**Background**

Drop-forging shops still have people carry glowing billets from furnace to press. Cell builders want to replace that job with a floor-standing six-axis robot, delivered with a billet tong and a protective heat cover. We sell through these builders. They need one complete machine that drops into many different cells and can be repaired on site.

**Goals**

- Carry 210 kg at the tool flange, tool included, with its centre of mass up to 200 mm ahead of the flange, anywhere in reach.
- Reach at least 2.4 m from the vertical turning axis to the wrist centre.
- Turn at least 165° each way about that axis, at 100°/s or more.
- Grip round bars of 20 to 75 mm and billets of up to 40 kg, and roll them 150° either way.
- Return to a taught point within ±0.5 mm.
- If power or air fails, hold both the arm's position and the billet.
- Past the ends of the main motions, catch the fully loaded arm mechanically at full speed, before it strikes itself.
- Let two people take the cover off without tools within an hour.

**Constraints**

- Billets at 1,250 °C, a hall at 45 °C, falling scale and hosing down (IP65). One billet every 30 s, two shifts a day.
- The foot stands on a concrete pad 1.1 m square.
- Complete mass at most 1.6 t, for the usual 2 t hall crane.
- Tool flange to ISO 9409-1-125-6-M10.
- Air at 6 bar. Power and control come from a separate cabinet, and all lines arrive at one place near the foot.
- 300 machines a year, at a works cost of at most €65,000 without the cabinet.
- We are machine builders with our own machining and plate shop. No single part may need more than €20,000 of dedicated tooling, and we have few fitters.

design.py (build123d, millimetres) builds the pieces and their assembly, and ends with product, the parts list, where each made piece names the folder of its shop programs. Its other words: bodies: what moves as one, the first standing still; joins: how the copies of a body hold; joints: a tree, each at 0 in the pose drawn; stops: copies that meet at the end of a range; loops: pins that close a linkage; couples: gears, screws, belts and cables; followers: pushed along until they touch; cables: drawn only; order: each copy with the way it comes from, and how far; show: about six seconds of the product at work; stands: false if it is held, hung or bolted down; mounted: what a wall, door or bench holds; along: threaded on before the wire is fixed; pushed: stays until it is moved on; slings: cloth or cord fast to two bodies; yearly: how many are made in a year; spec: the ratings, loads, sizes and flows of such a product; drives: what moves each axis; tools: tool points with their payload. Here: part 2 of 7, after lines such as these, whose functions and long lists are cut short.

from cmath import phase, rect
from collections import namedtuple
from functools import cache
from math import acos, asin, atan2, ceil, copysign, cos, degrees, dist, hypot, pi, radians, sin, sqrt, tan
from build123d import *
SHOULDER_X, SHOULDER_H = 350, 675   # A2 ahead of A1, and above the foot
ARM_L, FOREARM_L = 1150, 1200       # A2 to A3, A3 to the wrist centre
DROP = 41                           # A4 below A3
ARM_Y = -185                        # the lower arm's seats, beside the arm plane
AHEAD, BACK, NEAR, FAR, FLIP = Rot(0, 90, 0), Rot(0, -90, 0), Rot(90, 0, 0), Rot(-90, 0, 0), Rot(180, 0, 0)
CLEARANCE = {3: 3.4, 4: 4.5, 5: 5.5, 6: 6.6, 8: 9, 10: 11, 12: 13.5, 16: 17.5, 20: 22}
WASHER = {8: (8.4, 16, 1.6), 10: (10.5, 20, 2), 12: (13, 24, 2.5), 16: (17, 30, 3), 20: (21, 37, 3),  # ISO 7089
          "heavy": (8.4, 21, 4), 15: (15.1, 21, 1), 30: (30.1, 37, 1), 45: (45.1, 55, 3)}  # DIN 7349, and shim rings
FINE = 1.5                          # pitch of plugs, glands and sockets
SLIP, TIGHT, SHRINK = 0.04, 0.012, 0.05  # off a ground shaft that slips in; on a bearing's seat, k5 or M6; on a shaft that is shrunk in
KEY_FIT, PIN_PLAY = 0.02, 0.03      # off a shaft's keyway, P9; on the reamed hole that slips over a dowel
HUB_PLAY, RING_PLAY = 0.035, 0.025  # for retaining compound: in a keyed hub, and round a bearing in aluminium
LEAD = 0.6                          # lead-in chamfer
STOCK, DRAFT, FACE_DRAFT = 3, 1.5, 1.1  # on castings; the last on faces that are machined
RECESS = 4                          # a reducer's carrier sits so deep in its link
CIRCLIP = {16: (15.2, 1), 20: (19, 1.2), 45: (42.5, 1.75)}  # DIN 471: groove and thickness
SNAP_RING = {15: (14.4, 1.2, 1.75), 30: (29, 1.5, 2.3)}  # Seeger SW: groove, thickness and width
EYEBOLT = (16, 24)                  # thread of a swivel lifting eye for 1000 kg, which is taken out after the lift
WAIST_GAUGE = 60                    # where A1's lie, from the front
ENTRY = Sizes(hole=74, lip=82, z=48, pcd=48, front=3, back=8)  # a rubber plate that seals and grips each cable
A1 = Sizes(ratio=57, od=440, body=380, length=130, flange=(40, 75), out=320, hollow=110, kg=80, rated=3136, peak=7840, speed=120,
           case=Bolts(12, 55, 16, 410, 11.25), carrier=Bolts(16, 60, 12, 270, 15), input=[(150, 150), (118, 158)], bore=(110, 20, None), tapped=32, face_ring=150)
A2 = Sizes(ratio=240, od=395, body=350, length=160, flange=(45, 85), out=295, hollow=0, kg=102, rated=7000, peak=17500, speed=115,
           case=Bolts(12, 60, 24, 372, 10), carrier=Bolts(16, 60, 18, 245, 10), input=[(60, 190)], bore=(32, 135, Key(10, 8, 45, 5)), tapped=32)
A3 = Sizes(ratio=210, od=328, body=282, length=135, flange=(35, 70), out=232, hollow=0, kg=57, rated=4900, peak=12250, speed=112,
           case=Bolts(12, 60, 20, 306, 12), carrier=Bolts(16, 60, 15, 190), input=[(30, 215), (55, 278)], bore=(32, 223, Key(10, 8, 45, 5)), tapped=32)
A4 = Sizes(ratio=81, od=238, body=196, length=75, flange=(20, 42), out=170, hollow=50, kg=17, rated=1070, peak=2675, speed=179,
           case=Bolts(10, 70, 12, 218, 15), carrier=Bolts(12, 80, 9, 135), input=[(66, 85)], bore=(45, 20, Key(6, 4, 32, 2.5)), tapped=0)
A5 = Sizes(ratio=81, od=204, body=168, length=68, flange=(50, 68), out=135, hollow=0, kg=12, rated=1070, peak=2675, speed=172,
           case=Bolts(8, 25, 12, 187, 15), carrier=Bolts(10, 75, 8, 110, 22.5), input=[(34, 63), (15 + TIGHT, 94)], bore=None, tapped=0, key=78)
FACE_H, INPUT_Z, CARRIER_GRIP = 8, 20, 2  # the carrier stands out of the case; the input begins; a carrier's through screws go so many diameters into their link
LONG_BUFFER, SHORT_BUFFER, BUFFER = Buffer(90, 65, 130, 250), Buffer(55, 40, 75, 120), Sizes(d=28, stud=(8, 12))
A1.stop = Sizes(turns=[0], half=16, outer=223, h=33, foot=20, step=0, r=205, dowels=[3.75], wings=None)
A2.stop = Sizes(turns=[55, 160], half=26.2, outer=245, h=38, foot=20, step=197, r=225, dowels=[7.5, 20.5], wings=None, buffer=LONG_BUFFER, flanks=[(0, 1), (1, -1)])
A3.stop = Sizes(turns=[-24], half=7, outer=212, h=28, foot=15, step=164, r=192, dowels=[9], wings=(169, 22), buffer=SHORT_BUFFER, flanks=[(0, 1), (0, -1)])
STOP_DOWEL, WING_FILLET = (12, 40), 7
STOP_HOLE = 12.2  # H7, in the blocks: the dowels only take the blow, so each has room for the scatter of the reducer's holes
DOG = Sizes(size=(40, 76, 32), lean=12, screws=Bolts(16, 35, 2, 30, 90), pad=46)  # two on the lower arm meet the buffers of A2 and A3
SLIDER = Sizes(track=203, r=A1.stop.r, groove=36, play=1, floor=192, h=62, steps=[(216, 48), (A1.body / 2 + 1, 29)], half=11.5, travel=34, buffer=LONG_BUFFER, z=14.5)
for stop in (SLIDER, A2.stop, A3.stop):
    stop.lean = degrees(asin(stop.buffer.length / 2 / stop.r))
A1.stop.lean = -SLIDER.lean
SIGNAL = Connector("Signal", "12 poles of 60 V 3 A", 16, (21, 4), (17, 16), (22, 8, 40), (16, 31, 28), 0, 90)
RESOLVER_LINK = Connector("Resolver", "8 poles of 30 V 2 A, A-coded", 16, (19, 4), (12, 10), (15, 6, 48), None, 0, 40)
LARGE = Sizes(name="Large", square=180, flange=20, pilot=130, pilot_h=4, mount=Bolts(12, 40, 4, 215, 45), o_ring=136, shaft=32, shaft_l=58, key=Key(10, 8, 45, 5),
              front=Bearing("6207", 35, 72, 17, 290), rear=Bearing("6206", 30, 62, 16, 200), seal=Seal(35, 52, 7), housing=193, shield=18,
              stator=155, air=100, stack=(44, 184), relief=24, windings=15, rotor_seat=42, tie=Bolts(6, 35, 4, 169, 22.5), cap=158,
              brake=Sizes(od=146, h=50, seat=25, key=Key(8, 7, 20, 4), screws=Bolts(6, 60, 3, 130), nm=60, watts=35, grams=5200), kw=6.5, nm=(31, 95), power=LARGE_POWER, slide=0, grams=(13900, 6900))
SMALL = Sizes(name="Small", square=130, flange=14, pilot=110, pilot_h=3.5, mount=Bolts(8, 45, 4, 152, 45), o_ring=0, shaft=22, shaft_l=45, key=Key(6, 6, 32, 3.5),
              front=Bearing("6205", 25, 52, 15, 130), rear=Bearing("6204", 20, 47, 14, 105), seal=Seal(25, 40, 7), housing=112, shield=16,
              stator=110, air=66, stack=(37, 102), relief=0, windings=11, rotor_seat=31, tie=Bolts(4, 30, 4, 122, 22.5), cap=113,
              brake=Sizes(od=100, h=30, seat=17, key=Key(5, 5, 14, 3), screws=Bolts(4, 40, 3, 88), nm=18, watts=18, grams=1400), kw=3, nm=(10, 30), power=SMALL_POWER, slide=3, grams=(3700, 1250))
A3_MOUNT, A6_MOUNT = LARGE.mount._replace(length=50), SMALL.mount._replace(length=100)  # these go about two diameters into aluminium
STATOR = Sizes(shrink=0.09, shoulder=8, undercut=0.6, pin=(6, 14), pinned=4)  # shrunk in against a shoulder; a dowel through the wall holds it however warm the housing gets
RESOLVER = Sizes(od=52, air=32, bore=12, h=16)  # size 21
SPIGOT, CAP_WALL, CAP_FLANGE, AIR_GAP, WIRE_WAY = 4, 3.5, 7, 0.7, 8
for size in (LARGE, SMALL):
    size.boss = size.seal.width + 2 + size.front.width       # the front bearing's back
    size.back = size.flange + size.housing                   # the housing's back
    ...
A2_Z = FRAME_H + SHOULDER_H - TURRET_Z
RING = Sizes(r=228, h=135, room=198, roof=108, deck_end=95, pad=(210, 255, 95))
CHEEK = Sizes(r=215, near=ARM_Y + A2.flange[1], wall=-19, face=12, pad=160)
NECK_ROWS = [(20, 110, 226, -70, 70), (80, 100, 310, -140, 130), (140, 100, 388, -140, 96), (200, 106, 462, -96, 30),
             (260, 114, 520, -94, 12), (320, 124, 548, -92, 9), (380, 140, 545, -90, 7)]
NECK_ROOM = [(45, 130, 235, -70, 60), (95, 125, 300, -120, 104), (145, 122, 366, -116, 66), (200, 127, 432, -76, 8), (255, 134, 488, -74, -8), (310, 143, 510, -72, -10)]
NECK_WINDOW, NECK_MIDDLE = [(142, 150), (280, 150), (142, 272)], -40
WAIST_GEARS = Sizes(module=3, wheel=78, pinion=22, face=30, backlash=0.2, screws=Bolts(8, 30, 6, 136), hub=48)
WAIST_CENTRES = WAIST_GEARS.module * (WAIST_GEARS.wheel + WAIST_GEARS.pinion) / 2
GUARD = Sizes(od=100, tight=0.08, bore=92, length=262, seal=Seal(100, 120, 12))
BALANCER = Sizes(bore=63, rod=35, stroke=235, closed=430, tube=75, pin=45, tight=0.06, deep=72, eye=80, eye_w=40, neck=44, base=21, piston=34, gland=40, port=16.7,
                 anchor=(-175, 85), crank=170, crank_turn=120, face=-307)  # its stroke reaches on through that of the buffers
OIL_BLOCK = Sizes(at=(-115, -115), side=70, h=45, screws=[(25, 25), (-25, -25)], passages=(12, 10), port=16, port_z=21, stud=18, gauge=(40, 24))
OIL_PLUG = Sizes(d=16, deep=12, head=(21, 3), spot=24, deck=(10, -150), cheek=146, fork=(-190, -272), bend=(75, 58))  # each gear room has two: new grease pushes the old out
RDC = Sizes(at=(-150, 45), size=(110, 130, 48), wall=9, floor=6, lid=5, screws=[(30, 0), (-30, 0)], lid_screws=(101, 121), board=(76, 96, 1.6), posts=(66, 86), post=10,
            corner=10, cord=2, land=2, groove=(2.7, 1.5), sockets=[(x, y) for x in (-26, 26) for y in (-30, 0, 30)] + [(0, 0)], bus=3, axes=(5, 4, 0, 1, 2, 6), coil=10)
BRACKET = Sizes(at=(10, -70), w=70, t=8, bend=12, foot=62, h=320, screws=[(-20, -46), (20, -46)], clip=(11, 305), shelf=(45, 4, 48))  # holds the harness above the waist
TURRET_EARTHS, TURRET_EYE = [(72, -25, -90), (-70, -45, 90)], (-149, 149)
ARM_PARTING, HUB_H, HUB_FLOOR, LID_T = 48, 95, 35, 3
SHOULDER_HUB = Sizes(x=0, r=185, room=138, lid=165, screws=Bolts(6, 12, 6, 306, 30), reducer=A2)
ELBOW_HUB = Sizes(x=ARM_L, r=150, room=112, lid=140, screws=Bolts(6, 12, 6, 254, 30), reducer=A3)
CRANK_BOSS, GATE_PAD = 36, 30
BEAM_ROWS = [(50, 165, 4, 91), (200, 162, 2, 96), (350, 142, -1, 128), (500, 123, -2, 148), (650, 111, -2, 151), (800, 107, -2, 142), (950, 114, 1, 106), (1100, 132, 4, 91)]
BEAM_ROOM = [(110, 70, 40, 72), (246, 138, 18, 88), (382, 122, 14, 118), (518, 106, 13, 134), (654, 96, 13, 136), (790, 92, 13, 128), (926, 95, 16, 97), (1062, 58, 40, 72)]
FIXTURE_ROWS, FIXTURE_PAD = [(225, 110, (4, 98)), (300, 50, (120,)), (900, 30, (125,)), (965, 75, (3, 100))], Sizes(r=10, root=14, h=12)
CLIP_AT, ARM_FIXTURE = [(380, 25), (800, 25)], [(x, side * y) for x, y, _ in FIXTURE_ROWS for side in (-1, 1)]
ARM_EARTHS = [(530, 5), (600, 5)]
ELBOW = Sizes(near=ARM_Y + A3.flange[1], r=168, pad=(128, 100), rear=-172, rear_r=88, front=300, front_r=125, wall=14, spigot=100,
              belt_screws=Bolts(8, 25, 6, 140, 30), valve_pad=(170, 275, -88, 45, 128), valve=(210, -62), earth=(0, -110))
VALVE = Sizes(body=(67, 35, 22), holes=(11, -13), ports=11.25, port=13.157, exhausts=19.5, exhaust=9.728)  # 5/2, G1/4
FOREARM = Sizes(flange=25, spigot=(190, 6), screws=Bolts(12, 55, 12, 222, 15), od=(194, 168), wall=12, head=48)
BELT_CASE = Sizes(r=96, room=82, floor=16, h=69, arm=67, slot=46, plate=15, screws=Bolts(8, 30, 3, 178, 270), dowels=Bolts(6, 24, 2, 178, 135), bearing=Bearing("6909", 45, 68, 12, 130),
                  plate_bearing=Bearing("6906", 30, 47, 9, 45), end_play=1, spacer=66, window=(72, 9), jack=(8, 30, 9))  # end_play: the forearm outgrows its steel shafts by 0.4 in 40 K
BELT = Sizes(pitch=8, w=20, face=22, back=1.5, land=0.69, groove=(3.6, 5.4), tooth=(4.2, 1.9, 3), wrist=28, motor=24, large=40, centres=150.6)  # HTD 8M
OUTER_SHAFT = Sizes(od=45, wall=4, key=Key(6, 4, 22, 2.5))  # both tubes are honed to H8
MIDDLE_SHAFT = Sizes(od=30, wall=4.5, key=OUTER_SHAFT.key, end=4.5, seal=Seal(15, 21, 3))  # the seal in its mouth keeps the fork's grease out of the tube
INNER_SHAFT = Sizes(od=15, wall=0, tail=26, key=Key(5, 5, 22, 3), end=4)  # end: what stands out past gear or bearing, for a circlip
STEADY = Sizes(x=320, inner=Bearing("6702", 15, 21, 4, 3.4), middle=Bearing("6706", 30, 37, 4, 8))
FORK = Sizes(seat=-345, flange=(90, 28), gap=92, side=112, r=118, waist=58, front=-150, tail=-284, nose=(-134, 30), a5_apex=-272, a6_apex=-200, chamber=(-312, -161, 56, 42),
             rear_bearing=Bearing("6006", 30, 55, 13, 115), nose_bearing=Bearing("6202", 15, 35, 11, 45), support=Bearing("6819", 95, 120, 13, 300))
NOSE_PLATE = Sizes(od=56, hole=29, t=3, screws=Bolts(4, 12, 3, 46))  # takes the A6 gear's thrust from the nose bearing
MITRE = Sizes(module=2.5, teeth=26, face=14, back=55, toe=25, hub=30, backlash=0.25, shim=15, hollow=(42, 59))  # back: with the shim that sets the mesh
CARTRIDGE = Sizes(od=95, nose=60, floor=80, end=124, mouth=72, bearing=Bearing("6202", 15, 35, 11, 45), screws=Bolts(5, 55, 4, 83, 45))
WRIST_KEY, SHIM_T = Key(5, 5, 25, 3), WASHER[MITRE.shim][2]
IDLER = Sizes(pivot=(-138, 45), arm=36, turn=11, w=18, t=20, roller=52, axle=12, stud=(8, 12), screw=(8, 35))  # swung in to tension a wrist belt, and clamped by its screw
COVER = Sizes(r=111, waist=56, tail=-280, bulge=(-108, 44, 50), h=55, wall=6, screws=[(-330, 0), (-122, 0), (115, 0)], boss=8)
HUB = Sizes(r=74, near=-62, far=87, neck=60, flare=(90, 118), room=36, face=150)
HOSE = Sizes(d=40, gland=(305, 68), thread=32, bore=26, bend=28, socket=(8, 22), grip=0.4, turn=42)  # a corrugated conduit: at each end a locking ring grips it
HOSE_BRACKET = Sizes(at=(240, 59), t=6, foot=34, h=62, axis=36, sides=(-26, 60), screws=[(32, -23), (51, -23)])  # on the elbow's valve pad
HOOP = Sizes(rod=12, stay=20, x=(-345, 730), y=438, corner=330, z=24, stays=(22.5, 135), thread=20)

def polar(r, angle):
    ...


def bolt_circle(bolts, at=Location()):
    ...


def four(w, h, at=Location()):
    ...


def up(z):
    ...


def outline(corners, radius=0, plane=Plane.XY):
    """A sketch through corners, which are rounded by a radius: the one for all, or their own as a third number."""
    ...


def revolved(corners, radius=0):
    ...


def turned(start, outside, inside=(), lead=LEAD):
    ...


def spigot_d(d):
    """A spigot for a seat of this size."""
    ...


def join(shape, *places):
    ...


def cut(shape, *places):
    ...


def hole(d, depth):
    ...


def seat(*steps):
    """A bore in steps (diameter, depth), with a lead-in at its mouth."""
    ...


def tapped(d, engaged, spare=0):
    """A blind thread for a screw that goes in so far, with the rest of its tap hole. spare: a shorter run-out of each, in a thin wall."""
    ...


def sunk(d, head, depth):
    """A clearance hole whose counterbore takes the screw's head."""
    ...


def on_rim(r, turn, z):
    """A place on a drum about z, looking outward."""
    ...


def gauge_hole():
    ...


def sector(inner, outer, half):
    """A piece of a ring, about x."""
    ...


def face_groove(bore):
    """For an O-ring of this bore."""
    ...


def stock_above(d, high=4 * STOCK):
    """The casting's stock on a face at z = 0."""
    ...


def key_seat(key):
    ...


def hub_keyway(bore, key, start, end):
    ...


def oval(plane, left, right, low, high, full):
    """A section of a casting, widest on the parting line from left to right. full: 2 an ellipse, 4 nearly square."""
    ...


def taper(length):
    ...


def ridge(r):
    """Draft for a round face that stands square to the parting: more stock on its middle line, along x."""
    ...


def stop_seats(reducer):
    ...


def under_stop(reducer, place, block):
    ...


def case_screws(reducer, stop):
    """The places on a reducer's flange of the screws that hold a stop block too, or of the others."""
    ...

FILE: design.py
def stop_dowels(reducer, *blocks):
    """The places of the dowels' ends, in the blocks."""
    return [block * Pos(*polar(reducer.case.pcd / 2, side * turn), reducer.stop.foot) for block in blocks for turn in reducer.stop.dowels for side in (-1, 1)]


def flank(stop, side):
    """A buffer's seat on a block or the slider, square to its chord."""
    z = SLIDER.z if stop is SLIDER else stop.h - BUFFER.d / 2
    return Rot(0, 0, side * stop.half) * Pos(stop.r, 0, z) * Rot(0, 0, side * stop.lean) * (FAR if side > 0 else NEAR)


def flanked(stop, inner, outer, h):
    with BuildPart() as block:
        extrude(sector(inner, outer, stop.half + 5), h, dir=(0, 0, 1))
        for side in (-1, 1):
            split(bisect_by=Plane(flank(stop, side)), keep=Keep.BOTTOM)
    return block.part


@cache
def make_stop_block(reducer):
    stop, d, block, inner = reducer.stop, reducer.case.d, stop_seats(reducer)[0], reducer.body / 2 + 1
    screws = [up(stop.h) * block.inverse() * at for at in case_screws(reducer, True) if under_stop(reducer, at, block)]
    with BuildPart() as part:
        add(flanked(stop, inner, stop.outer, stop.h))
        if stop.wings:
            rim, half = stop.wings
            extrude(sector(inner, rim, half), stop.h, dir=(0, 0, 1))
            fillet([edge for edge in part.edges().filter_by(Axis.Z) if abs(hypot((p := edge.center()).X, p.Y) - rim) < 0.01 and 1 < abs(degrees(atan2(p.Y, p.X))) < stop.half], WING_FILLET)
        if stop.step:
            cut(hole(2 * stop.step, stop.h - stop.foot), up(stop.h))
            cut(hole(CLEARANCE[d], stop.h), *screws)
            cut(tapped(*BUFFER.stud), *[flank(stop, side) for side in (-1, 1)])
        else:
            cut(sunk(d, stop.h - stop.foot, stop.h), *screws)
        cut(hole(STOP_HOLE, stop.h), *stop_dowels(reducer, up(stop.h - stop.foot)))
    return part.part


@cache
def make_stop_dog():
    """Its faces lean, to stand square to a buffer half way through its stroke. x points away from the axis."""
    long, wide, h = DOG.size
    with BuildPart() as dog:
        extrude(outline([(x * long / 2, y * (wide + x * long * tan(radians(DOG.lean))) / 2) for x, y in ((1, 1), (-1, 1), (-1, -1), (1, -1))]), h)
        cut(sunk(DOG.screws.d, DOG.screws.d + 1, h), *bolt_circle(DOG.screws, up(h)))
    return dog.part


def make_stop_slider():
    """Its steps pass outside the reducer and the heads of its case screws, and the reducer's flange keeps it in its groove."""
    half = (SLIDER.groove - SLIDER.play) / 2
    with BuildPart() as slider:
        add(flanked(SLIDER, SLIDER.track - half, SLIDER.track + half, SLIDER.h))
        for r, h in SLIDER.steps:
            cut(hole(2 * r, SLIDER.h - h), up(SLIDER.h))
        cut(tapped(*BUFFER.stud), *[flank(SLIDER, side) for side in (-1, 1)])
    return slider.part


# ---------------------------------------------------------------- servo motors
def square_flange(size):
    return outline([(at.position.X, at.position.Y) for at in four(size.square, size.square)], size.square / 12)


def mount_holes(size):
    d = CLEARANCE[size.mount.d]
    with BuildSketch() as sketch:
        with Locations(*bolt_circle(size.mount)):
            SlotCenterToCenter(2 * size.slide, d) if size.slide else Circle(d / 2)
    return sketch.sketch


@cache
def make_front_shield(size):
    with BuildPart() as shield:
        extrude(square_flange(size), size.flange)
        add(turned(-size.pilot_h, [(spigot_d(size.pilot), size.flange / 2)]))
        add(turned(size.flange / 2, [(spigot_d(size.stator), size.boss)]))
        cut(seat((size.seal.od, size.pilot_h + size.seal.width)), up(-size.pilot_h) * FLIP)
        cut(seat((size.front.od, size.front.width), (size.front.od - 8, size.front.width + 1), (size.seal.od - 6, size.boss)), up(size.boss))
        extrude(mount_holes(size), size.flange, mode=Mode.SUBTRACT)
        cut(sunk(size.tie.d, size.tie.d + 1, size.flange), *[at * FLIP for at in bolt_circle(size.tie)])
        if size.o_ring:
            cut(face_groove(size.o_ring), FLIP)
    return shield.part


def socket_places(size, at=Location()):
    """Power and signal, on two flats of the housing."""
    return [at * Rot(0, 0, turn) * Pos(size.square / 2, 0, size.sockets) * AHEAD for turn in (0, 90)]


def motor_thread(bolts):
    """How far a large motor's screws go in, past washer and flange."""
    return bolts.length - WASHER[bolts.d][2] - LARGE.flange


def stator_pin(size):
    return on_rim(size.stator / 2 - STATOR.pinned, 180, sum(size.stack) / 2)


@cache
def make_motor_housing(size):
    """A length of extruded section."""
    with BuildPart() as housing:
        with BuildSketch(Plane.XY.offset(size.flange)):
            RegularPolygon(size.square / 2, 8, major_radius=False, rotation=22.5)
        extrude(amount=size.housing)
        cut(seat((size.stator, size.back - size.stack[0]), (size.stator - STATOR.shoulder, size.housing)), up(size.back))
        cut(seat((size.stator, size.boss + 1 - size.flange)), up(size.flange) * FLIP)
        if size.relief:
            cut(hole(size.stator + STATOR.undercut, size.relief), up(size.stack[0] + size.relief))
        cut(hole(STATOR.pin[0], 20), stator_pin(size) * up(20))
        cut(tapped(size.tie.d, size.tie.d + 7), *bolt_circle(size.tie, up(size.back)), *[at * FLIP for at in bolt_circle(size.tie, up(size.flange))])
        for kind, place in zip((size.power, SIGNAL), socket_places(size)):
            cut(hole(kind.thread, 20), place)
    return housing.part


def wire_way(size):
    return Pos(-size.brake.screws.pcd / 2, 0)


@cache
def make_rear_shield(size):
    floor = size.seat - 4
    with BuildPart() as shield:
        add(turned(size.back - SPIGOT, [(spigot_d(size.stator), size.back), (size.square, size.seat - 3), (spigot_d(size.cap - 2 * CAP_WALL), size.seat)],
                   [(size.rear.od, floor), (size.rear.od - 8, size.seat)]))
        cut(hole(CLEARANCE[size.tie.d], size.shield + SPIGOT), *bolt_circle(size.tie, up(size.seat)))
        cut(tapped(size.brake.screws.d, size.brake.screws.length - size.brake.h), *bolt_circle(size.brake.screws, up(size.seat)))
        cut(hole(WIRE_WAY, size.shield + SPIGOT), up(size.seat) * wire_way(size))
    return shield.part


@cache
def make_motor_cap(size):
    start, resolver = size.seat - 3, size.roof + 1 + RESOLVER.h
    with BuildPart() as cap:
        add(turned(start, [(size.square, start + CAP_FLANGE), (size.cap, size.roof + 4), (RESOLVER.od + 10, resolver + 5)],
                   [(size.cap - 2 * CAP_WALL, size.roof), (RESOLVER.od, resolver), (RESOLVER.od - 8, resolver + 2), (0, resolver + 5)]))
        cut(hole(CLEARANCE[size.tie.d], CAP_FLANGE), *bolt_circle(size.tie, up(start + CAP_FLANGE)))
    return cap.part


def drive_key_at(size):
    return Pos(size.shaft / 2, 0, 4 + size.key.length / 2 - size.shaft_l)


def brake_key_at(size):
    return Pos(size.brake.seat / 2, 0, size.seat + 3 + size.brake.key.length / 2)


def motor_shaft_steps(size):
    return [(size.shaft + TIGHT, -1), (size.front.bore + TIGHT, size.boss), (size.rotor_seat + SHRINK, size.floating), (size.rear.bore + TIGHT, size.seat + 1),
            (size.brake.seat + TIGHT, size.roof + 1), (RESOLVER.bore + TIGHT, size.roof + 1 + RESOLVER.h)]


@cache
def make_motor_shaft(size):
    with BuildPart() as shaft:
        add(turned(-size.shaft_l, motor_shaft_steps(size)))
        cut(key_seat(size.key), drive_key_at(size))
        cut(key_seat(size.brake.key), brake_key_at(size))
    return shaft.part


# ---------------------------------------------------------------- turret
A1_MOTOR_SEAT = Pos(0, WAIST_CENTRES, RING.h) * Rot(0, 0, 90)
CHEEK_AXIS = Pos(SHOULDER_X, 0, A2_Z)
CHEEK_NEAR, CHEEK_FAR = CHEEK_AXIS * Pos(0, CHEEK.near, 0) * NEAR, CHEEK_AXIS * Pos(0, CHEEK.face, 0) * FAR
ANCHOR = Pos(BALANCER.anchor[0], BALANCER.face, BALANCER.anchor[1]) * NEAR
TURRET_PLUGS = [Pos(*OIL_PLUG.deck, RING.h), *[CHEEK_FAR * Pos(0, side * OIL_PLUG.cheek) for side in (-1, 1)]]
TURRET_GAUGES = [on_rim(RING.r, WAIST_GAUGE, 45), CHEEK_NEAR * on_rim(CHEEK.r, 0, -40)]
TURRET_EYES = [Pos(*TURRET_EYE, RING.h), CHEEK_NEAR * on_rim(CHEEK.r + STOCK, 90, -90)]
TURRET_LUGS = [Pos(x, y, RING.h) * Rot(0, 0, turn) for x, y, turn in TURRET_EARTHS]
RDC_SEAT, OIL_BLOCK_SEAT, BRACKET_SEAT = (Pos(*piece.at, RING.h) for piece in (RDC, OIL_BLOCK, BRACKET))
STAY_SEATS = [[Rot(0, 0, side * turn) * Pos(RING.r, 0, HOOP.z) * AHEAD for side in (-1, 1)] for turn in HOOP.stays]


@cache
def turret_casting():
    """The pattern's body, and its cores. It parts in the arm plane."""
    wide, far, under = RING.pad
    crown = taper(far)
    with BuildPart() as ring:
        with BuildSketch(Plane.XY.offset(-20)):
            Circle(RING.r)
        extrude(amount=RING.h + 40)
        extrude(outline([(-wide / 2 - crown, 0), (wide / 2 + crown, 0), (wide / 2, far, 20), (-wide / 2, far, 20)], plane=Plane.XY.offset(under - crown)), RING.h, dir=(0, 0, 1))
        extrude(outline([(0, 0.1 - 2 * STOCK), (RING.r, -STOCK / 2), (RING.r, under - 2), (far + 1, under), (far + 1, RING.h + STOCK), (0, RING.h + STOCK + crown), (-far, RING.h + STOCK), (-far, -1)], plane=Plane.YZ),
                far, both=True, mode=Mode.INTERSECT)
    with BuildPart() as body:
        add(Solid.make_loft([oval(Plane.XY.offset(z), *row, 2.6) for z, *row in NECK_ROWS]))
        add(ring.part)
        join(revolved([(0, CHEEK.near - STOCK), (CHEEK.r, CHEEK.near - STOCK), (CHEEK.r + taper(CHEEK.near), 0), (CHEEK.r - 3, CHEEK.face - 5), (CHEEK.pad + 8, CHEEK.face - 5),
                       (CHEEK.pad, CHEEK.face + STOCK), (0, CHEEK.face + STOCK)]), CHEEK_AXIS * FAR)
        join(revolved([(0, -267), (47, -267), (44, -132), (39, STOCK), (0, STOCK)]), ANCHOR)
    pilot, tube = A1.body / 2 - STOCK, GUARD.od / 2 + 3
    with BuildPart() as waist:
        add(revolved([(0, -55), (pilot, -45), (pilot, 58), (RING.room, 70), (RING.room, RING.roof, 8), (tube, RING.roof), (tube, RING.h + 40), (0, RING.h + 43)]))
        join(revolved([(0, -257), (21, -257), (21, -132), (17, -86), (0, -84)]), ANCHOR)
    with BuildPart() as neck:
        add(Solid.make_loft([oval(Plane.XY.offset(z).shift_origin((0, NECK_MIDDLE, z)), x0, x1, y0 - NECK_MIDDLE, y1 - NECK_MIDDLE, 2.6) for z, x0, x1, y0, y1 in NECK_ROOM]))
        cut(turned(0, [(2 * RING.r - 8, RING.h)], lead=0))
        cut(turned(-160, [(2 * CHEEK.r - 4, 160)], lead=0), CHEEK_AXIS * FAR)
        extrude(outline(NECK_WINDOW, 22, Plane.XZ.offset(-NECK_MIDDLE)), 190, dir=(0, 1, 0), taper=DRAFT)
    pilot, motor = A2.body / 2 - STOCK, LARGE.pilot / 2 - STOCK
    shoulder = revolved([(0, CHEEK.near - 40), (pilot - 3, CHEEK.near - 40), (pilot, CHEEK.near - STOCK), (pilot, CHEEK.wall), (motor, CHEEK.wall), (motor, CHEEK.face + STOCK), (motor - 2, CHEEK.face + 35), (0, CHEEK.face + 35)])
    return body.part, [waist.part, neck.part, CHEEK_AXIS * FAR * shoulder]


def make_turret():
    body, cores = turret_casting()
    with BuildPart() as turret:
        add(body)
        add(cores, mode=Mode.SUBTRACT)
        split(bisect_by=Plane.XY)
        extrude(outline([(-300, -300), (RING.deck_end, -300), (RING.deck_end, 300), (-300, 300)], plane=Plane.XY.offset(RING.h)), 20, mode=Mode.SUBTRACT)
        cut(seat((A1.body, 70)), FLIP)
        cut(tapped(A1.case.d, 20), *bolt_circle(A1.case, FLIP))
        cut(seat((GUARD.seal.od, GUARD.seal.width)), up(RING.h))
        cut(seat((LARGE.pilot, RING.h - 68)), A1_MOTOR_SEAT)
        cut(tapped(LARGE.mount.d, motor_thread(LARGE.mount), 2.75), *bolt_circle(LARGE.mount, A1_MOTOR_SEAT))
        cut(tapped(6, 10), *[RDC_SEAT * Pos(*at) for at in RDC.screws])
        cut(tapped(8, 10), *[OIL_BLOCK_SEAT * Pos(*at) for at in OIL_BLOCK.screws])
        cut(tapped(8, 12), *[BRACKET_SEAT * Pos(*at) for at in BRACKET.screws])
        cut(stock_above(2 * CHEEK.r + 4), CHEEK_NEAR)
        cut(seat((A2.body, CHEEK.wall - CHEEK.near - 3)), CHEEK_NEAR)
        cut(tapped(A2.case.d, 20), *[at * FLIP for at in bolt_circle(A2.case, CHEEK_NEAR * FLIP)])
        cut(stock_above(2 * CHEEK.pad + 12, 40), CHEEK_FAR)
        cut(seat((LARGE.pilot, 40)), CHEEK_FAR)
        cut(tapped(LARGE.mount.d, motor_thread(LARGE.mount), 2.75), *bolt_circle(LARGE.mount, CHEEK_FAR))
        cut(hole(OIL_PLUG.d, 36), *TURRET_PLUGS)
        cut(stock_above(90), ANCHOR)
        cut(seat((BALANCER.pin, BALANCER.deep)), ANCHOR)
        cut(gauge_hole(), *TURRET_GAUGES)
        cut(tapped(*EYEBOLT), *TURRET_EYES)
        cut(tapped(6, 9), *TURRET_LUGS)
        cut(tapped(HOOP.stay, HOOP.thread), *sum(STAY_SEATS, []))
    return turret.part


def spur_teeth(teeth):
    """The outline of an involute gear of 20 degrees, with a tooth on x."""
    m = WAIST_GEARS.module
    pitch, pressure = m * teeth / 2, radians(20)
    base, tip, root = pitch * cos(pressure), pitch + m, pitch - 1.25 * m
    involute = lambda angle: tan(angle) - angle
    half = lambda r: (pi * m / 2 - WAIST_GEARS.backlash / 2) / (2 * pitch) + involute(pressure) - involute(acos(min(base / r, 1)))
    low = max(base, root + 0.5)
    at = lambda r, side: polar(r, degrees(side * half(r)))
    tooth = [Edge.make_three_point_arc(at(low, side), at((low + tip) / 2, side), at(tip, side)) for side in (-1, 1)]
    tooth += [Edge.make_line(*ends) for ends in ((at(root, -1), at(low, -1)), (at(root, 1), at(low, 1)), (at(tip, -1), at(tip, 1)), (at(root, 1), at(root, 2 * pi / teeth / half(root) - 1)))]
    return Face(Wire([edge.rotate(Axis.Z, 360 * k / teeth) for k in range(teeth) for edge in tooth]))


GEAR_Z = RING.h - LARGE.shaft_l - 2  # both waist gears, from the turret's underside


def make_waist_wheel():
    spigot, face = A1.input[1][0], WAIST_GEARS.face
    with BuildPart() as wheel:
        extrude(spur_teeth(WAIST_GEARS.wheel), face, dir=(0, 0, 1))
        cut(seat((spigot + SLIP, face)), up(face), FLIP)
        cut(sunk(8, 10, face), *bolt_circle(WAIST_GEARS.screws, up(face)))
    return wheel.part


def make_waist_pinion():
    long = LARGE.shaft_l + 1
    with BuildPart() as pinion:
        extrude(spur_teeth(WAIST_GEARS.pinion), WAIST_GEARS.face, dir=(0, 0, 1))
        add(turned(1, [(WAIST_GEARS.hub, long)]))
        cut(seat((LARGE.shaft + HUB_PLAY, long)), up(long), FLIP)
        cut(hub_keyway(LARGE.shaft, LARGE.key, 0, long))
    return pinion.part


EYE_WASHER = WASHER[BALANCER.pin][2]
EYE_GRIP = EYE_WASHER + BALANCER.eye_w + 0.5


def grooved(d, fit, groove):
    """The steps of a pin up to its circlip's groove, and on to its end."""
    floor, t = CIRCLIP[d]
    return [(d + fit, groove), (floor, groove + t + 0.1), (d + fit, groove + t + 4.5)]


@cache
def make_balancer_pin():
    """It stands on the floor of its seat, and has no shoulder to notch it: 35 kN bend it with 92 MPa."""
    journal, (floor, groove_end), (_, end) = grooved(BALANCER.pin, -SLIP, EYE_GRIP)
    with BuildPart() as pin:
        add(turned(-BALANCER.deep, [(BALANCER.pin + BALANCER.tight, 0), (journal[0], end)]))
        cut(turned(EYE_GRIP, [(BALANCER.eye, groove_end)], [(floor, groove_end)], lead=0))
    return pin.part


OIL_PORTS = [on_rim(OIL_BLOCK.side / 2, turn, OIL_BLOCK.port_z) for turn in (270, 180, 0)]  # to the cylinder, for the gauge, and for filling and letting down


def oil_port(d, bore, depth):
    core, passage, point = d / 2 - FINE / 2, bore / 2, tan(radians(20))
    return revolved([(0, 0), (d / 2, 0), (d / 2, -15), (core, -15), (core, -17.5), (passage, -17.5 - (core - passage) * point), (passage, -depth), (0, -depth)])


def make_oil_block():
    with BuildPart() as block:
        with BuildSketch():
            RectangleRounded(OIL_BLOCK.side, OIL_BLOCK.side, 4)
        extrude(amount=OIL_BLOCK.h)
        cut(oil_port(OIL_BLOCK.stud, OIL_BLOCK.passages[0], OIL_BLOCK.h - OIL_BLOCK.port_z + 6), up(OIL_BLOCK.h))
        cut(oil_port(OIL_BLOCK.port, OIL_BLOCK.passages[1], OIL_BLOCK.side / 2 - 2), *OIL_PORTS)
        cut(hole(CLEARANCE[8], OIL_BLOCK.h), *[Pos(*at, OIL_BLOCK.h) for at in OIL_BLOCK.screws])
    return block.part


def box_room(grow):
    """The resolver box's inside, grown by so much."""
    return RectangleRounded(*[side - 2 * (RDC.wall - grow) for side in RDC.size[:2]], RDC.corner + grow, mode=Mode.PRIVATE)


def make_resolver_box():
    w, d, h = RDC.size
    with BuildPart() as box:
        with BuildSketch():
            RectangleRounded(w, d, 6)
        extrude(amount=h)
        with BuildSketch(Plane.XY.offset(RDC.floor)):
            add(box_room(0))
        extrude(amount=h, mode=Mode.SUBTRACT)
        with BuildSketch(Plane.XY.offset(h)):
            add(box_room(RDC.land + RDC.groove[0]))
            add(box_room(RDC.land), mode=Mode.SUBTRACT)
        extrude(amount=-RDC.groove[1], mode=Mode.SUBTRACT)
        cut(hole(CLEARANCE[6], RDC.floor), *[Pos(*at, RDC.floor) for at in RDC.screws])
        cut(hole(3, RDC.floor), *four(*RDC.posts, up(RDC.floor)))
        cut(tapped(4, 11), *four(*RDC.lid_screws, up(h)))
    return box.part


def make_resolver_box_lid():
    with BuildPart() as lid:
        with BuildSketch():
            RectangleRounded(*RDC.size[:2], 6)
        extrude(amount=RDC.lid)
        cut(hole(CLEARANCE[4], RDC.lid), *four(*RDC.lid_screws, up(RDC.lid)))
        cut(hole(RESOLVER_LINK.thread, RDC.lid), *[Pos(*at, RDC.lid) for at in RDC.sockets])
    return lid.part


def make_resolver_board():
    w, d, t = RDC.board
    with BuildPart() as board:
        with BuildSketch():
            Rectangle(w, d)
            with Locations(*four(*RDC.posts)):
                Circle(1.6, mode=Mode.SUBTRACT)
        extrude(amount=t)
    return board.part


BRACKET_CLIP = Pos(BRACKET.clip[0], 0, BRACKET.clip[1]) * FAR


def make_harness_bracket():
    t, r = BRACKET.t, BRACKET.bend
    with BuildPart() as bracket:
        extrude(outline([(0, 0, r + t), (0, BRACKET.h), (-t, BRACKET.h), (-t, t, r), (-BRACKET.foot, t), (-BRACKET.foot, 0)], plane=Plane.YZ), BRACKET.w / 2, both=True)
        cut(hole(CLEARANCE[8], t), *[Pos(*at, t) for at in BRACKET.screws])
        cut(hole(6, t), BRACKET_CLIP)
    return bracket.part


def make_harness_shelf():
    """It is welded to the bracket, and holds an entry plate over the waist's hollow."""
    (x, y), (_, t, r) = BRACKET.at, BRACKET.shelf
    with BuildPart() as shelf:
        with BuildSketch():
            Circle(r)
            with Locations((x, y / 2)):
                Rectangle(BRACKET.w, -y)
            Circle(ENTRY.hole / 2, mode=Mode.SUBTRACT)
        extrude(amount=t)
    return shelf.part


# ---------------------------------------------------------------- lower arm
CRANK = Pos(*polar(BALANCER.crank, BALANCER.crank_turn), ARM_Y - BALANCER.face)
ARM_END = Pos(ARM_L + ELBOW_HUB.r + 3, 0, ARM_PARTING) * AHEAD
ARM_CLIPS, ARM_LUGS, ARM_DOGS = ([Pos(*at, -RECESS) * FLIP for at in pads] for pads in (CLIP_AT, ARM_EARTHS, [(A2.stop.r, 0), (ARM_L - A3.stop.r, 0)]))
ARM_GAUGES = [on_rim(SHOULDER_HUB.r, -90, 16), Pos(ARM_L, 0) * on_rim(ELBOW_HUB.r, 45, 16)]
ARM_PADS = [Pos(x, side * y, z) * (FLIP if z > ARM_PARTING else Location()) for x, y, levels in FIXTURE_ROWS for z in levels for side in (-1, 1)]
ARM_EYES = [Pos(hub.x, 0) * on_rim(hub.r + 2, 90, 62) for hub in (SHOULDER_HUB, ELBOW_HUB)]


def beam(rows, full):
    return Solid.make_loft([oval(Plane.YZ.offset(x).shift_origin((x, 0, ARM_PARTING)), -half, half, low - ARM_PARTING, high - ARM_PARTING, full) for x, half, low, high in rows])


def drum(r, low, high, parting):
    """A round boss with draft both ways from the parting."""
    return revolved([(0, low), (r, low), (r + taper(parting - low), parting), (r + taper(parting - low) - taper(high - parting), high), (0, high)])


@cache
def lower_arm_casting():
    """The pattern's body, and its core."""
    low, top = -RECESS - STOCK, HUB_H + STOCK
    boss = Pos(CRANK.position.X, CRANK.position.Y) * drum(CRANK_BOSS + 2, 10, CRANK.position.Z + STOCK, ARM_PARTING)
    with BuildPart() as body:
        add(beam(BEAM_ROWS, 3))
        for hub in (SHOULDER_HUB, ELBOW_HUB):
            join(drum(hub.r, low, top, ARM_PARTING), Pos(hub.x, 0))
        add(boss)
        join(revolved([(0, -12), (GATE_PAD + 2, -12), (GATE_PAD, STOCK), (0, STOCK + 2)]), ARM_END)
        join(revolved([(0, -STOCK), (16, -STOCK), (22, 12), (0, 12)]), *[Pos(*at, -RECESS) for at in (*CLIP_AT, *ARM_EARTHS)])
        join(revolved([(0, 0.2 - STOCK), (DOG.pad, 0.2 - STOCK), (DOG.pad + 6, 12), (0, 12)]), *[Pos(at.position) for at in ARM_DOGS])
        join(revolved([(0, 0), (FIXTURE_PAD.r, 0), (FIXTURE_PAD.root, FIXTURE_PAD.h), (0, FIXTURE_PAD.h)]), *ARM_PADS)
    with BuildPart() as core:
        add(beam(BEAM_ROOM, 2.8))
        for hub in (SHOULDER_HUB, ELBOW_HUB):
            join(revolved([(0, HUB_FLOOR), (hub.room, HUB_FLOOR, 3), (hub.room, top), (hub.room - 3, top + 40), (0, top + 40)]), Pos(hub.x, 0))
        cut(boss)
    return body.part, [core.part]

@cache
def make_lower_arm():
    body, cores = lower_arm_casting()
    with BuildPart() as arm:
        add(body)
        add(cores, mode=Mode.SUBTRACT)
        split(bisect_by=Plane.XY.offset(-RECESS))
        for hub in (SHOULDER_HUB, ELBOW_HUB):
            with BuildSketch(Plane.XY.offset(HUB_H)):
                with Locations((hub.x, 0)):
                    Circle(hub.r + 3)
                with Locations((CRANK.position.X, CRANK.position.Y)):
                    Circle(CRANK_BOSS + 3, mode=Mode.SUBTRACT)
            extrude(amount=2 * STOCK, mode=Mode.SUBTRACT)
            cut(seat((hub.reducer.out, RECESS)), Pos(hub.x, 0, -RECESS) * FLIP)
            cut(sunk(hub.reducer.carrier.d, 7, 2 * HUB_FLOOR), *bolt_circle(hub.reducer.carrier, Pos(hub.x, 0, HUB_FLOOR + 5)))
            cut(tapped(hub.screws.d, hub.screws.length - LID_T), *bolt_circle(hub.screws, Pos(hub.x, 0, HUB_H)))
        cut(stock_above(3 * GATE_PAD), ARM_END)
        cut(stock_above(3 * CRANK_BOSS), CRANK)
        cut(seat((BALANCER.pin, BALANCER.deep)), CRANK)
        cut(tapped(6, 9), *ARM_CLIPS, *ARM_LUGS)
        cut(hole(DOG.screws.d, 40), *[at for dog in ARM_DOGS for at in bolt_circle(DOG.screws, dog)])
        cut(gauge_hole(), *ARM_GAUGES)
        cut(tapped(*EYEBOLT), *ARM_EYES)
        cut(hole(CLEARANCE[10], 160), *[Pos(*at, 150) for at in ARM_FIXTURE])
    return arm.part


def make_hub_lid(hub):
    with BuildPart() as lid:
        with BuildSketch():
            Circle(hub.lid)
            with Locations(*bolt_circle(hub.screws)):
                Circle(CLEARANCE[hub.screws.d] / 2, mode=Mode.SUBTRACT)
            if hub is SHOULDER_HUB:
                with Locations(polar(BALANCER.crank, BALANCER.crank_turn)):
                    Circle(CRANK_BOSS + 4, mode=Mode.SUBTRACT)
        extrude(amount=LID_T)
    return lid.part


# ---------------------------------------------------------------- elbow and forearm
ELBOW_NEAR, A3_MOTOR_SEAT = Pos(0, ELBOW.near, 0) * NEAR, Pos(0, ELBOW.pad[1], 0) * FAR * Rot(0, 0, 90)
ELBOW_REAR, ELBOW_FRONT = Pos(ELBOW.rear, 0, -DROP) * BACK, Pos(ELBOW.front, 0, -DROP) * AHEAD
VALVE_SEAT = Pos(ELBOW.valve[0], ELBOW.valve_pad[4], ELBOW.valve[1]) * FAR * Rot(0, 0, 180)
VALVE_SCREWS = [Pos(side * VALVE.holes[0], VALVE.holes[1]) for side in (-1, 1)]
HOSE_SEAT = Pos(HOSE_BRACKET.at[0], ELBOW.valve_pad[4], HOSE_BRACKET.at[1]) * FAR * Rot(0, 0, 90)
HOSE_HOLE = Pos(0, -HOSE_BRACKET.t, HOSE_BRACKET.axis) * NEAR
FOREARM_TUBE_L = FOREARM_L + FORK.seat - A4.flange[1] - ELBOW.front
ELBOW_GAUGE, FOREARM_GAUGE = ELBOW_NEAR * on_rim(ELBOW.r + 1, 135, -45), on_rim(A4.od / 2, 180, FOREARM_TUBE_L - 15)
ELBOW_LUG = Pos(ELBOW.earth[0], ELBOW.pad[1], ELBOW.earth[1]) * FAR * Rot(0, 0, 135)


@cache
def elbow_casting():
    """The pattern's body, and its core. It parts in the arm plane."""
    (pad, face), near, rear, front, wall = ELBOW.pad, ELBOW.near - STOCK, ELBOW.rear - STOCK, ELBOW.front + STOCK, ELBOW.wall
    x0, x1, z0, z1, top = ELBOW.valve_pad
    along, across = up(-DROP) * AHEAD, FAR
    with BuildPart() as body:
        join(revolved([(0, near), (ELBOW.r, near), (ELBOW.r + taper(near), 0), (ELBOW.r - 2, 50, 40), (pad + 4, face - 6), (pad, face + STOCK), (0, face + STOCK)]), across)
        join(revolved([(0, rear), (ELBOW.rear_r, rear), (ELBOW.rear_r + 8, -60), (ELBOW.rear_r + 12, 120), (ELBOW.front_r - 12, front - 60, 30), (ELBOW.front_r, front - 40), (ELBOW.front_r, front), (0, front)]), along)
        join(ridge(ELBOW.rear_r), ELBOW_REAR * up(STOCK))
        join(ridge(ELBOW.front_r), ELBOW_FRONT * up(STOCK))
        extrude(outline([(x0, z0), (x1, z0), (x1, z1), (x0, z1)], 12, Plane.XZ.offset(-top - STOCK)), 75, dir=(0, -1, 0), taper=-2)
    pilot, motor, spigot, mouth = A3.body / 2 - STOCK, LARGE.pilot / 2 - STOCK, ELBOW.spigot / 2 - STOCK, FOREARM.spigot[0] / 2 - 8
    with BuildPart() as core:
        join(revolved([(0, near - 40), (pilot - 3, near - 40), (pilot, near), (pilot, -45), (pilot + 4, -35), (pilot + 4, 32, 30), (motor + 35, face - 38, 10), (motor, face - 38), (motor, face + STOCK),
                       (motor - 2, face + 35), (0, face + 35)]), across)
        join(revolved([(0, rear - 40), (spigot, rear - 37), (spigot, -100), (ELBOW.rear_r + 4 - wall, 160), (ELBOW.front_r - 16 - wall, front - 70, 20), (mouth, front - 48), (mouth, front + 40), (0, front + 45)]), along)
    return body.part, [core.part]


def make_elbow_housing():
    (body, cores), top = elbow_casting(), ELBOW.valve_pad[4]
    with BuildPart() as housing:
        add(body)
        add(cores, mode=Mode.SUBTRACT)
        cut(stock_above(2 * ELBOW.r + 4), ELBOW_NEAR)
        cut(seat((A3.body, A3.length - A3.flange[1] + 8)), ELBOW_NEAR)
        cut(tapped(A3.case.d, 25), *[at * FLIP for at in bolt_circle(A3.case, ELBOW_NEAR * FLIP)])
        cut(stock_above(2 * ELBOW.pad[0] + 6), A3_MOTOR_SEAT)
        cut(seat((LARGE.pilot, 40)), A3_MOTOR_SEAT)
        cut(tapped(A3_MOUNT.d, motor_thread(A3_MOUNT)), *bolt_circle(A3_MOUNT, A3_MOTOR_SEAT))
        split(bisect_by=Plane.XZ.offset(-top))
        cut(tapped(4, 8), *[VALVE_SEAT * at for at in VALVE_SCREWS])
        cut(tapped(6, 10), ELBOW_LUG)
        cut(tapped(6, 14), *[HOSE_SEAT * Pos(*at) for at in HOSE_BRACKET.screws])
        cut(gauge_hole(), ELBOW_GAUGE)
        split(bisect_by=Plane.YZ.offset(ELBOW.rear))
        cut(seat((ELBOW.spigot, 7)), ELBOW_REAR)
        cut(tapped(8, 18), *bolt_circle(ELBOW.belt_screws, ELBOW_REAR))
        split(bisect_by=Plane.YZ.offset(ELBOW.front), keep=Keep.BOTTOM)
        cut(seat((FOREARM.spigot[0], FOREARM.spigot[1] + 2)), ELBOW_FRONT)
        cut(tapped(FOREARM.screws.d, 28), *bolt_circle(FOREARM.screws, ELBOW_FRONT))
    return housing.part


def make_hose_bracket():
    t, foot, h, (start, end) = HOSE_BRACKET.t, HOSE_BRACKET.foot, HOSE_BRACKET.h, HOSE_BRACKET.sides
    with BuildPart() as bracket:
        extrude(outline([(0, 0, 2 * t), (0, h), (-t, h), (-t, t, t), (-foot, t), (-foot, 0)], plane=Plane.YZ.offset(start)), end - start, dir=(1, 0, 0))
        cut(hole(CLEARANCE[6], t), *[Pos(*at, t) for at in HOSE_BRACKET.screws])
        cut(hole(HOSE.thread, t), HOSE_HOLE)
    return bracket.part


def forearm_corners(stock):
    """The half section of the forearm, with so much stock on what is turned."""
    (spigot, high), (root, neck), wall, end = FOREARM.spigot, FOREARM.od, FOREARM.wall, FOREARM_TUBE_L
    flange, head, pilot, lead = FOREARM.flange, end - FOREARM.head, end - (A4.length - A4.flange[1]) - 2, 0 if stock else LEAD
    rear_r, front_r, land, plug = ELBOW.front_r + stock, A4.od / 2 + stock, A4.case.pcd / 2 - 11, spigot_d(spigot) / 2 + stock
    corners = [(root / 2 - wall, -high - stock), (plug - lead, -high - stock), (plug, lead - high - stock), (plug, -stock),
               (rear_r - lead, -stock), (rear_r, lead - stock), (rear_r, flange + stock - lead), (rear_r - lead, flange + stock), (land, flange + stock), (land, flange + 7), (root / 2 - 1, flange + 14),
               (neck / 2, head - 40), (land - 4, head - 13), (land, head - 7), (land, head - stock), (front_r - lead, head - stock), (front_r, head - stock + lead), (front_r, end + stock - lead),
               (front_r - lead, end + stock), (A4.body / 2 - stock + lead, end + stock), (A4.body / 2 - stock, end + stock - lead), (A4.body / 2 - stock, pilot + stock), (neck / 2 - wall, pilot + stock),
               (neck / 2 - wall, head - 40), (root / 2 - wall, flange)]
    return list(dict.fromkeys(corners))


@cache
def make_forearm():
    with BuildPart() as forearm:
        add(revolved(forearm_corners(0)))
        cut(hole(CLEARANCE[FOREARM.screws.d], FOREARM.flange), *bolt_circle(FOREARM.screws, up(FOREARM.flange)))
        cut(hole(CLEARANCE[A4.case.d], FOREARM.head), *bolt_circle(A4.case, up(FOREARM_TUBE_L)))
        cut(gauge_hole(), FOREARM_GAUGE)
    return forearm.part


# In the belt case z runs back from the elbow housing, and x points up
SIDE_MOTORS = [at * Rot(0, 0, 90) for at in (Pos(-BELT.centres, 0), Pos(0, BELT.centres))]  # A4 below, A5 on the far side
PLATE_Z = BELT_CASE.h + BELT_CASE.plate
ELBOW_CLIP = Pos(-BELT.centres - BELT_CASE.arm - 14, -40, PLATE_Z)
CASE_SCREWS = [Pos(*polar(BELT_CASE.screws.pcd / 2, turn)) for turn in (-110, -70, -20, 20)]
JACK_SEATS = [on_rim(SMALL.square / 2, turn, BELT_CASE.jack[2]) for turn in (180, 90)]  # a screw backs out of the spacer, and pushes a side motor out until its belt is tight


def belt_case_outline(tab=0):
    end, arm = BELT.centres + BELT_CASE.arm, BELT_CASE.arm
    with BuildSketch() as sketch:
        add(outline([(-end - tab, -arm, 12), (0, -arm), (arm, 0), (arm, end, 12), (-arm, end, 12), (-arm, arm + 4, 14), (-end - tab, arm + 4, 12)]))
        Circle(BELT_CASE.r)
        fillet([v for v in sketch.vertices() if abs(hypot(v.X, v.Y) - BELT_CASE.r) < 0.01 and arm in (round(v.X), round(-v.Y))], 14)
    return sketch.sketch


def make_belt_case():
    bearing, floor, h = BELT_CASE.bearing, BELT_CASE.floor, BELT_CASE.h
    with BuildPart() as case:
        extrude(belt_case_outline(), h)
        add(turned(-5, [(spigot_d(ELBOW.spigot), 2)]))
        with BuildSketch(Plane.XY.offset(floor)):
            Circle(BELT_CASE.room)
            for motor in SIDE_MOTORS:
                SlotCenterPoint(motor.position / 2, motor.position, 2 * BELT_CASE.slot)
        extrude(amount=h, mode=Mode.SUBTRACT)
        cut(seat((bearing.od, bearing.width + BELT_CASE.end_play), (bearing.od - 6, floor + 5)), up(floor))
        cut(seat((BELT_CASE.window[0], floor)), *[motor * FLIP for motor in SIDE_MOTORS])  # through these the belts are led on to the motors' pulleys
        cut(hole(BELT_CASE.dowels.d, BELT_CASE.dowels.length / 2 + 2), *bolt_circle(BELT_CASE.dowels, up(h)))
        cut(sunk(8, 9, floor), *bolt_circle(ELBOW.belt_screws, up(floor)))
        cut(tapped(8, 16), *[up(h) * at for at in CASE_SCREWS], *[at for motor in SIDE_MOTORS for at in bolt_circle(SMALL.mount, up(h) * motor)])
    return case.part


def pilot_slots():
    with BuildSketch() as sketch:
        for motor in SIDE_MOTORS:
            SlotCenterPoint(motor.position, motor.position * (1 + SMALL.slide / BELT.centres), SMALL.pilot + 1)
    return sketch.sketch


def make_motor_plate():
    bearing, t = BELT_CASE.plate_bearing, BELT_CASE.plate
    with BuildPart() as plate:
        extrude(belt_case_outline(tab=26), t)
        cut(seat((bearing.od, bearing.width + BELT_CASE.end_play), (bearing.od - 5, t)), FLIP)
        cut(hole(BELT_CASE.dowels.d + PIN_PLAY, t), *bolt_circle(BELT_CASE.dowels, up(t)))
        extrude(pilot_slots(), t, mode=Mode.SUBTRACT)
        cut(seat((SMALL.pilot, 3)), up(t))
        cut(hole(8, t), *bolt_circle(SMALL.mount, up(t)))
        for motor in SIDE_MOTORS:
            cut(hole(CLEARANCE[8], t), *bolt_circle(SMALL.mount, up(t) * motor))
        cut(hole(CLEARANCE[8], t), *[up(t) * at for at in CASE_SCREWS])
        cut(hole(6, t), up(-BELT_CASE.h) * ELBOW_CLIP)
    return plate.part


def make_motor_spacer():
    """It sets the A6 motor back from the plate, round the coupling."""
    h = BELT_CASE.spacer
    with BuildPart() as spacer:
        extrude(square_flange(SMALL), h)
        add(turned(-2.5, [(spigot_d(SMALL.pilot), 2)]))
        cut(seat((SMALL.pilot, 5), (SMALL.pilot - 16, h + 2.5)), up(h))
        cut(hole(CLEARANCE[8], h), *bolt_circle(SMALL.mount, up(h)))
        cut(hole(BELT_CASE.jack[0], 25), *JACK_SEATS)
    return spacer.part


# The three shafts to the wrist: where each begins and ends along the forearm, and the middles of its keys
PULLEY_W, PULLEY_GAP = BELT.face + 2, 2
A4_PULLEY_Z = BELT_CASE.floor + PULLEY_GAP
A5_PULLEY_Z = A4_PULLEY_Z + PULLEY_W + PULLEY_GAP
GEAR_KEY_Z = (MITRE.toe + MITRE.back - SHIM_T) / 2
OUTER_SHAFT.span = (ELBOW.rear - A4_PULLEY_Z - PULLEY_W - 1, FOREARM_L + FORK.seat - A4.bore[1])
MIDDLE_TOE, INNER_TOE = FOREARM_L + FORK.a5_apex - MITRE.toe, FOREARM_L + FORK.a6_apex + MITRE.toe  # of their gears
MIDDLE_SHAFT.span = (ELBOW.rear - BELT_CASE.h - BELT_CASE.plate_bearing.width, MIDDLE_TOE + MIDDLE_SHAFT.end)
INNER_SHAFT.span = (ELBOW.rear - PLATE_Z - BELT_CASE.spacer + SMALL.shaft_l + 1, FOREARM_L + FORK.nose[0] + INNER_SHAFT.end)
OUTER_SHAFT.keys = [(PULLEY_W / 2 + 1, OUTER_SHAFT.key), (OUTER_SHAFT.span[1] - OUTER_SHAFT.span[0] - 26, A4.bore[2])]
MIDDLE_SHAFT.keys = [(BELT_CASE.plate_bearing.width + 1 + PULLEY_W / 2, MIDDLE_SHAFT.key), (MIDDLE_TOE - MIDDLE_SHAFT.span[0] - 18, MIDDLE_SHAFT.key)]
INNER_SHAFT.keys = [(INNER_SHAFT.tail / 2, INNER_SHAFT.key), (INNER_TOE - MITRE.toe + GEAR_KEY_Z - INNER_SHAFT.span[0], WRIST_KEY)]
INNER_STEADIES = [STEADY.x, MIDDLE_SHAFT.span[1] - MIDDLE_SHAFT.seal.width - 1 - STEADY.inner.width]
# Gear, shim and bearing lie between two circlips, and each inner steady against one: where these bear, and which way they stand from there
OUTER_SHAFT.clips, MIDDLE_SHAFT.clips = [], [(FOREARM_L + FORK.seat, -1), (MIDDLE_TOE, 1)]
INNER_SHAFT.clips = [(INNER_TOE, -1), (FOREARM_L + FORK.nose[0], 1), (INNER_STEADIES[0] + STEADY.inner.width, 1), (INNER_STEADIES[1], -1)]


def clip_grooves(shaft):
    """From and to, along the shaft."""
    return [sorted(x - shaft.span[0] + way * z for z in (0, SNAP_RING[shaft.od][1] + 0.1)) for x, way in shaft.clips]


def make_long_shaft(shaft):
    length, d = shaft.span[1] - shaft.span[0], shaft.od - SLIP
    with BuildPart() as part:
        add(turned(0, [(d, length)], [(shaft.od - 2 * shaft.wall, length)] if shaft.wall else [], lead=0))
        chamfer([face.outer_wire().edge() for face in part.faces().filter_by(Plane.XY)], LEAD)
        for start, end in clip_grooves(shaft):
            cut(turned(start, [(shaft.od, end)], [(SNAP_RING[shaft.od][0], end)], lead=0))
        for z, key in shaft.keys:
            cut(key_seat(key), Pos(shaft.od / 2, 0, z))
    return part.part


# ---------------------------------------------------------------- wrist
FORK_SEAT, FORK_NOSE = Pos(FORK.seat, 0, 0) * BACK, Pos(FORK.nose[0], 0, 0) * AHEAD
A5_CROSS, A6_CROSS = Pos(FORK.a5_apex, 0, 0) * NEAR, Pos(FORK.a6_apex, 0, 0) * FAR * Rot(0, 0, 90)
UPRIGHT = Rot(0, 0, 90)
FORK_SIDES = [side * up(FORK.side) for side in (NEAR, FAR)]
FORK_PLUGS = [side * Pos(x, 0) for side, x in zip(FORK_SIDES, OIL_PLUG.fork)]
FORK_GAUGES = [Pos(FORK.seat + 12, 0, FORK.flange[0]), Pos(0, -(FORK.gap + FORK.side) / 2 - 1, FORK.r)]


def cartridge_seat(piece_face):
    return seat((CARTRIDGE.od, piece_face - CARTRIDGE.floor), (CARTRIDGE.mouth, piece_face - 40))


def keyhole(r, waist, back, plane=Plane.XY, ear=0):
    """The wrist's side view: round about A5, with a bulge for the idlers and a tail along the belts."""
    x, y, bulge = COVER.bulge
    bulge += waist - COVER.waist
    with BuildSketch(plane) as sketch:
        Circle(r)
        SlotCenterPoint((back / 2, 0), (back, 0), 2 * waist)
        RectangleRounded(bulge - x, 2 * (y + bulge), bulge, align=(Align.MAX, Align.CENTER))
        fillet([v for v in sketch.vertices() if back < round(v.X) < 0 and min(abs(hypot(v.X, v.Y) - r), abs(abs(v.Y) - waist)) < 0.01], 76 - waist)
        if ear:
            with Locations(COVER.screws[-1]):
                Circle(ear)
    return sketch.sketch


@cache
def fork_casting():
    """The pattern's body, and its cores. It parts through A4 and A5."""
    side, gap, face, (r, thick), (nose, nose_r) = FORK.side + STOCK - 1 + taper(FORK.r), FORK.gap, FORK.seat - RECESS - STOCK, FORK.flange, FORK.nose
    with BuildPart() as body:
        extrude(outline([(face + 6, -side), (140, -side), (140, -gap), (FORK.front, -gap, 16), (FORK.front, gap, 16), (140, gap), (140, side), (face + 6, side)]), FORK.r + 10, both=True, taper=DRAFT)
        extrude(keyhole(FORK.r, FORK.waist, FORK.tail, Plane.XZ, COVER.boss + 2), 140, both=True, mode=Mode.INTERSECT)
        for half in (Plane.XY, Plane.XY.rotated((180, 0, 0))):  # only the cheeks bulge
            with BuildSketch(half.offset(FORK.waist - 0.5)):
                with Locations((FORK.front, 0)):
                    RectangleRounded(80, 2 * (gap - 20), 10)
            extrude(amount=FORK.waist, taper=-2 * DRAFT, mode=Mode.SUBTRACT)
        join(revolved([(0, face), (r, face), (r, face + thick + 12), (50, face + thick + 26), (0, face + thick + 26)]), AHEAD)
        join(ridge(r), FORK_SEAT * up(RECESS + STOCK) * UPRIGHT)
        join(revolved([(0, FORK.front - 8), (50, FORK.front - 8), (nose_r, nose + STOCK), (0, nose + STOCK)]), AHEAD)
        join(ridge(nose_r), FORK_NOSE * up(STOCK) * UPRIGHT)
        join(revolved([(0, 58), (52, 64), (FORK.waist - 1, gap + 6), (0, gap + 6)]), A6_CROSS)
    back, ahead, wide, high = FORK.chamber
    with BuildPart() as chamber:
        with Locations(((back + ahead) / 2, 0, 0)):
            Box(ahead - back, 2 * wide, 2 * high)
        fillet(chamber.edges(), 10)
        mouth = CARTRIDGE.mouth / 2 - STOCK
        join(revolved([(0, 0), (mouth, 0), (mouth, side + 30), (0, side + 33)]), A5_CROSS, A6_CROSS)
        join(revolved([(0, face - 33), (22, face - 30), (22, back + 20), (0, back + 20)]), AHEAD)
    big, small = A5.body / 2 - STOCK, FORK.support.od / 2 - 7
    bores = revolved([(0, -side - 35), (big, -side - 30), (big, 20 - gap), (small, 30 - gap), (small, side + 30), (0, side + 35)])
    return body.part, [chamber.part, FAR * bores]


@cache
def make_fork():
    body, cores = fork_casting()
    rear, nose, support = FORK.rear_bearing, FORK.nose_bearing, FORK.support
    with BuildPart() as fork:
        add(body)
        add(cores, mode=Mode.SUBTRACT)
        split(bisect_by=Plane.YZ.offset(FORK.seat - RECESS))
        cut(seat((A4.out, RECESS), (rear.od, RECESS + rear.width), (rear.od - 5, 44)), FORK_SEAT * up(RECESS))
        cut(tapped(A4.carrier.d, CARRIER_GRIP * A4.carrier.d), *bolt_circle(A4.carrier, FORK_SEAT))
        for side in FORK_SIDES:
            cut(stock_above(800), side)
            cut(tapped(6, 10), *[side * Pos(*at) for at in COVER.screws])
            cut(tapped(IDLER.screw[0], IDLER.screw[1] - IDLER.t), side * Pos(*IDLER.pivot))
        for cross in (A5_CROSS, A6_CROSS):
            cut(cartridge_seat(FORK.side), cross * up(FORK.side))
            cut(tapped(5, 11), *bolt_circle(CARTRIDGE.screws, cross * up(CARTRIDGE.floor)))
        cut(seat((A5.body, 25)), FORK_SIDES[0])
        cut(hole(A5.case.d, 25), *bolt_circle(A5.case, FORK_SIDES[0]))
        cut(seat((support.od, support.width + 3), (support.od - 7, 25)), FORK_SIDES[1])
        cut(hole(OIL_PLUG.d, 60), *FORK_PLUGS)
        cut(gauge_hole(), *FORK_GAUGES)
        cut(stock_above(2 * FORK.nose[1] + 12), FORK_NOSE)
        cut(seat((nose.od + RING_PLAY, nose.width), (nose.od - 4, 45)), FORK_NOSE)
        cut(tapped(NOSE_PLATE.screws.d, NOSE_PLATE.screws.length - NOSE_PLATE.t), *bolt_circle(NOSE_PLATE.screws, FORK_NOSE))
    return fork.part


def make_nose_plate():
    with BuildPart() as plate:
        with BuildSketch():
            Circle(NOSE_PLATE.od / 2)
            Circle(NOSE_PLATE.hole / 2, mode=Mode.SUBTRACT)
            with Locations(*bolt_circle(NOSE_PLATE.screws)):
                Circle(CLEARANCE[NOSE_PLATE.screws.d] / 2, mode=Mode.SUBTRACT)
        extrude(amount=NOSE_PLATE.t)
    return plate.part


@cache
def cover_casting():
    """The pattern's body, and its core."""
    wall, h = COVER.wall, COVER.h
    plan = lambda grow, z: keyhole(COVER.r + grow, COVER.waist + grow, COVER.tail, Plane.XY.offset(z))
    boss, places = revolved([(0, -STOCK), (COVER.boss + 1.2, -STOCK), (COVER.boss, h), (0, h)]), [Pos(*at) for at in COVER.screws]
    with BuildPart() as body:
        loft([plan(0, -STOCK), plan(-1.5, h)], ruled=True)
        fillet(body.faces().sort_by(Axis.Z)[-1].edges(), 8)
        join(boss, *places[:-1])
        with BuildSketch(Plane.XY.offset(-STOCK)):
            SlotCenterPoint((COVER.r - 1, 0), COVER.screws[-1], 2 * COVER.boss + 2.4)
        extrude(amount=h + STOCK, taper=1.2)
    with BuildPart() as core:
        loft([plan(-wall - 1, -25), plan(-wall, -STOCK), plan(-wall - 1.5, h - wall)], ruled=True)
        cut(boss, *places[:-1])
    return body.part, [core.part]


@cache
def make_wrist_cover():
    body, cores = cover_casting()
    with BuildPart() as cover:
        add(body)
        add(cores, mode=Mode.SUBTRACT)
        split(bisect_by=Plane.XY)
        cut(sunk(6, 5, COVER.h), *[Pos(*at, COVER.h) for at in COVER.screws])
    return cover.part


HUB_SEAT, HUB_FACE = Pos(0, HUB.near, 0) * NEAR, Pos(HUB.face, 0, 0) * AHEAD
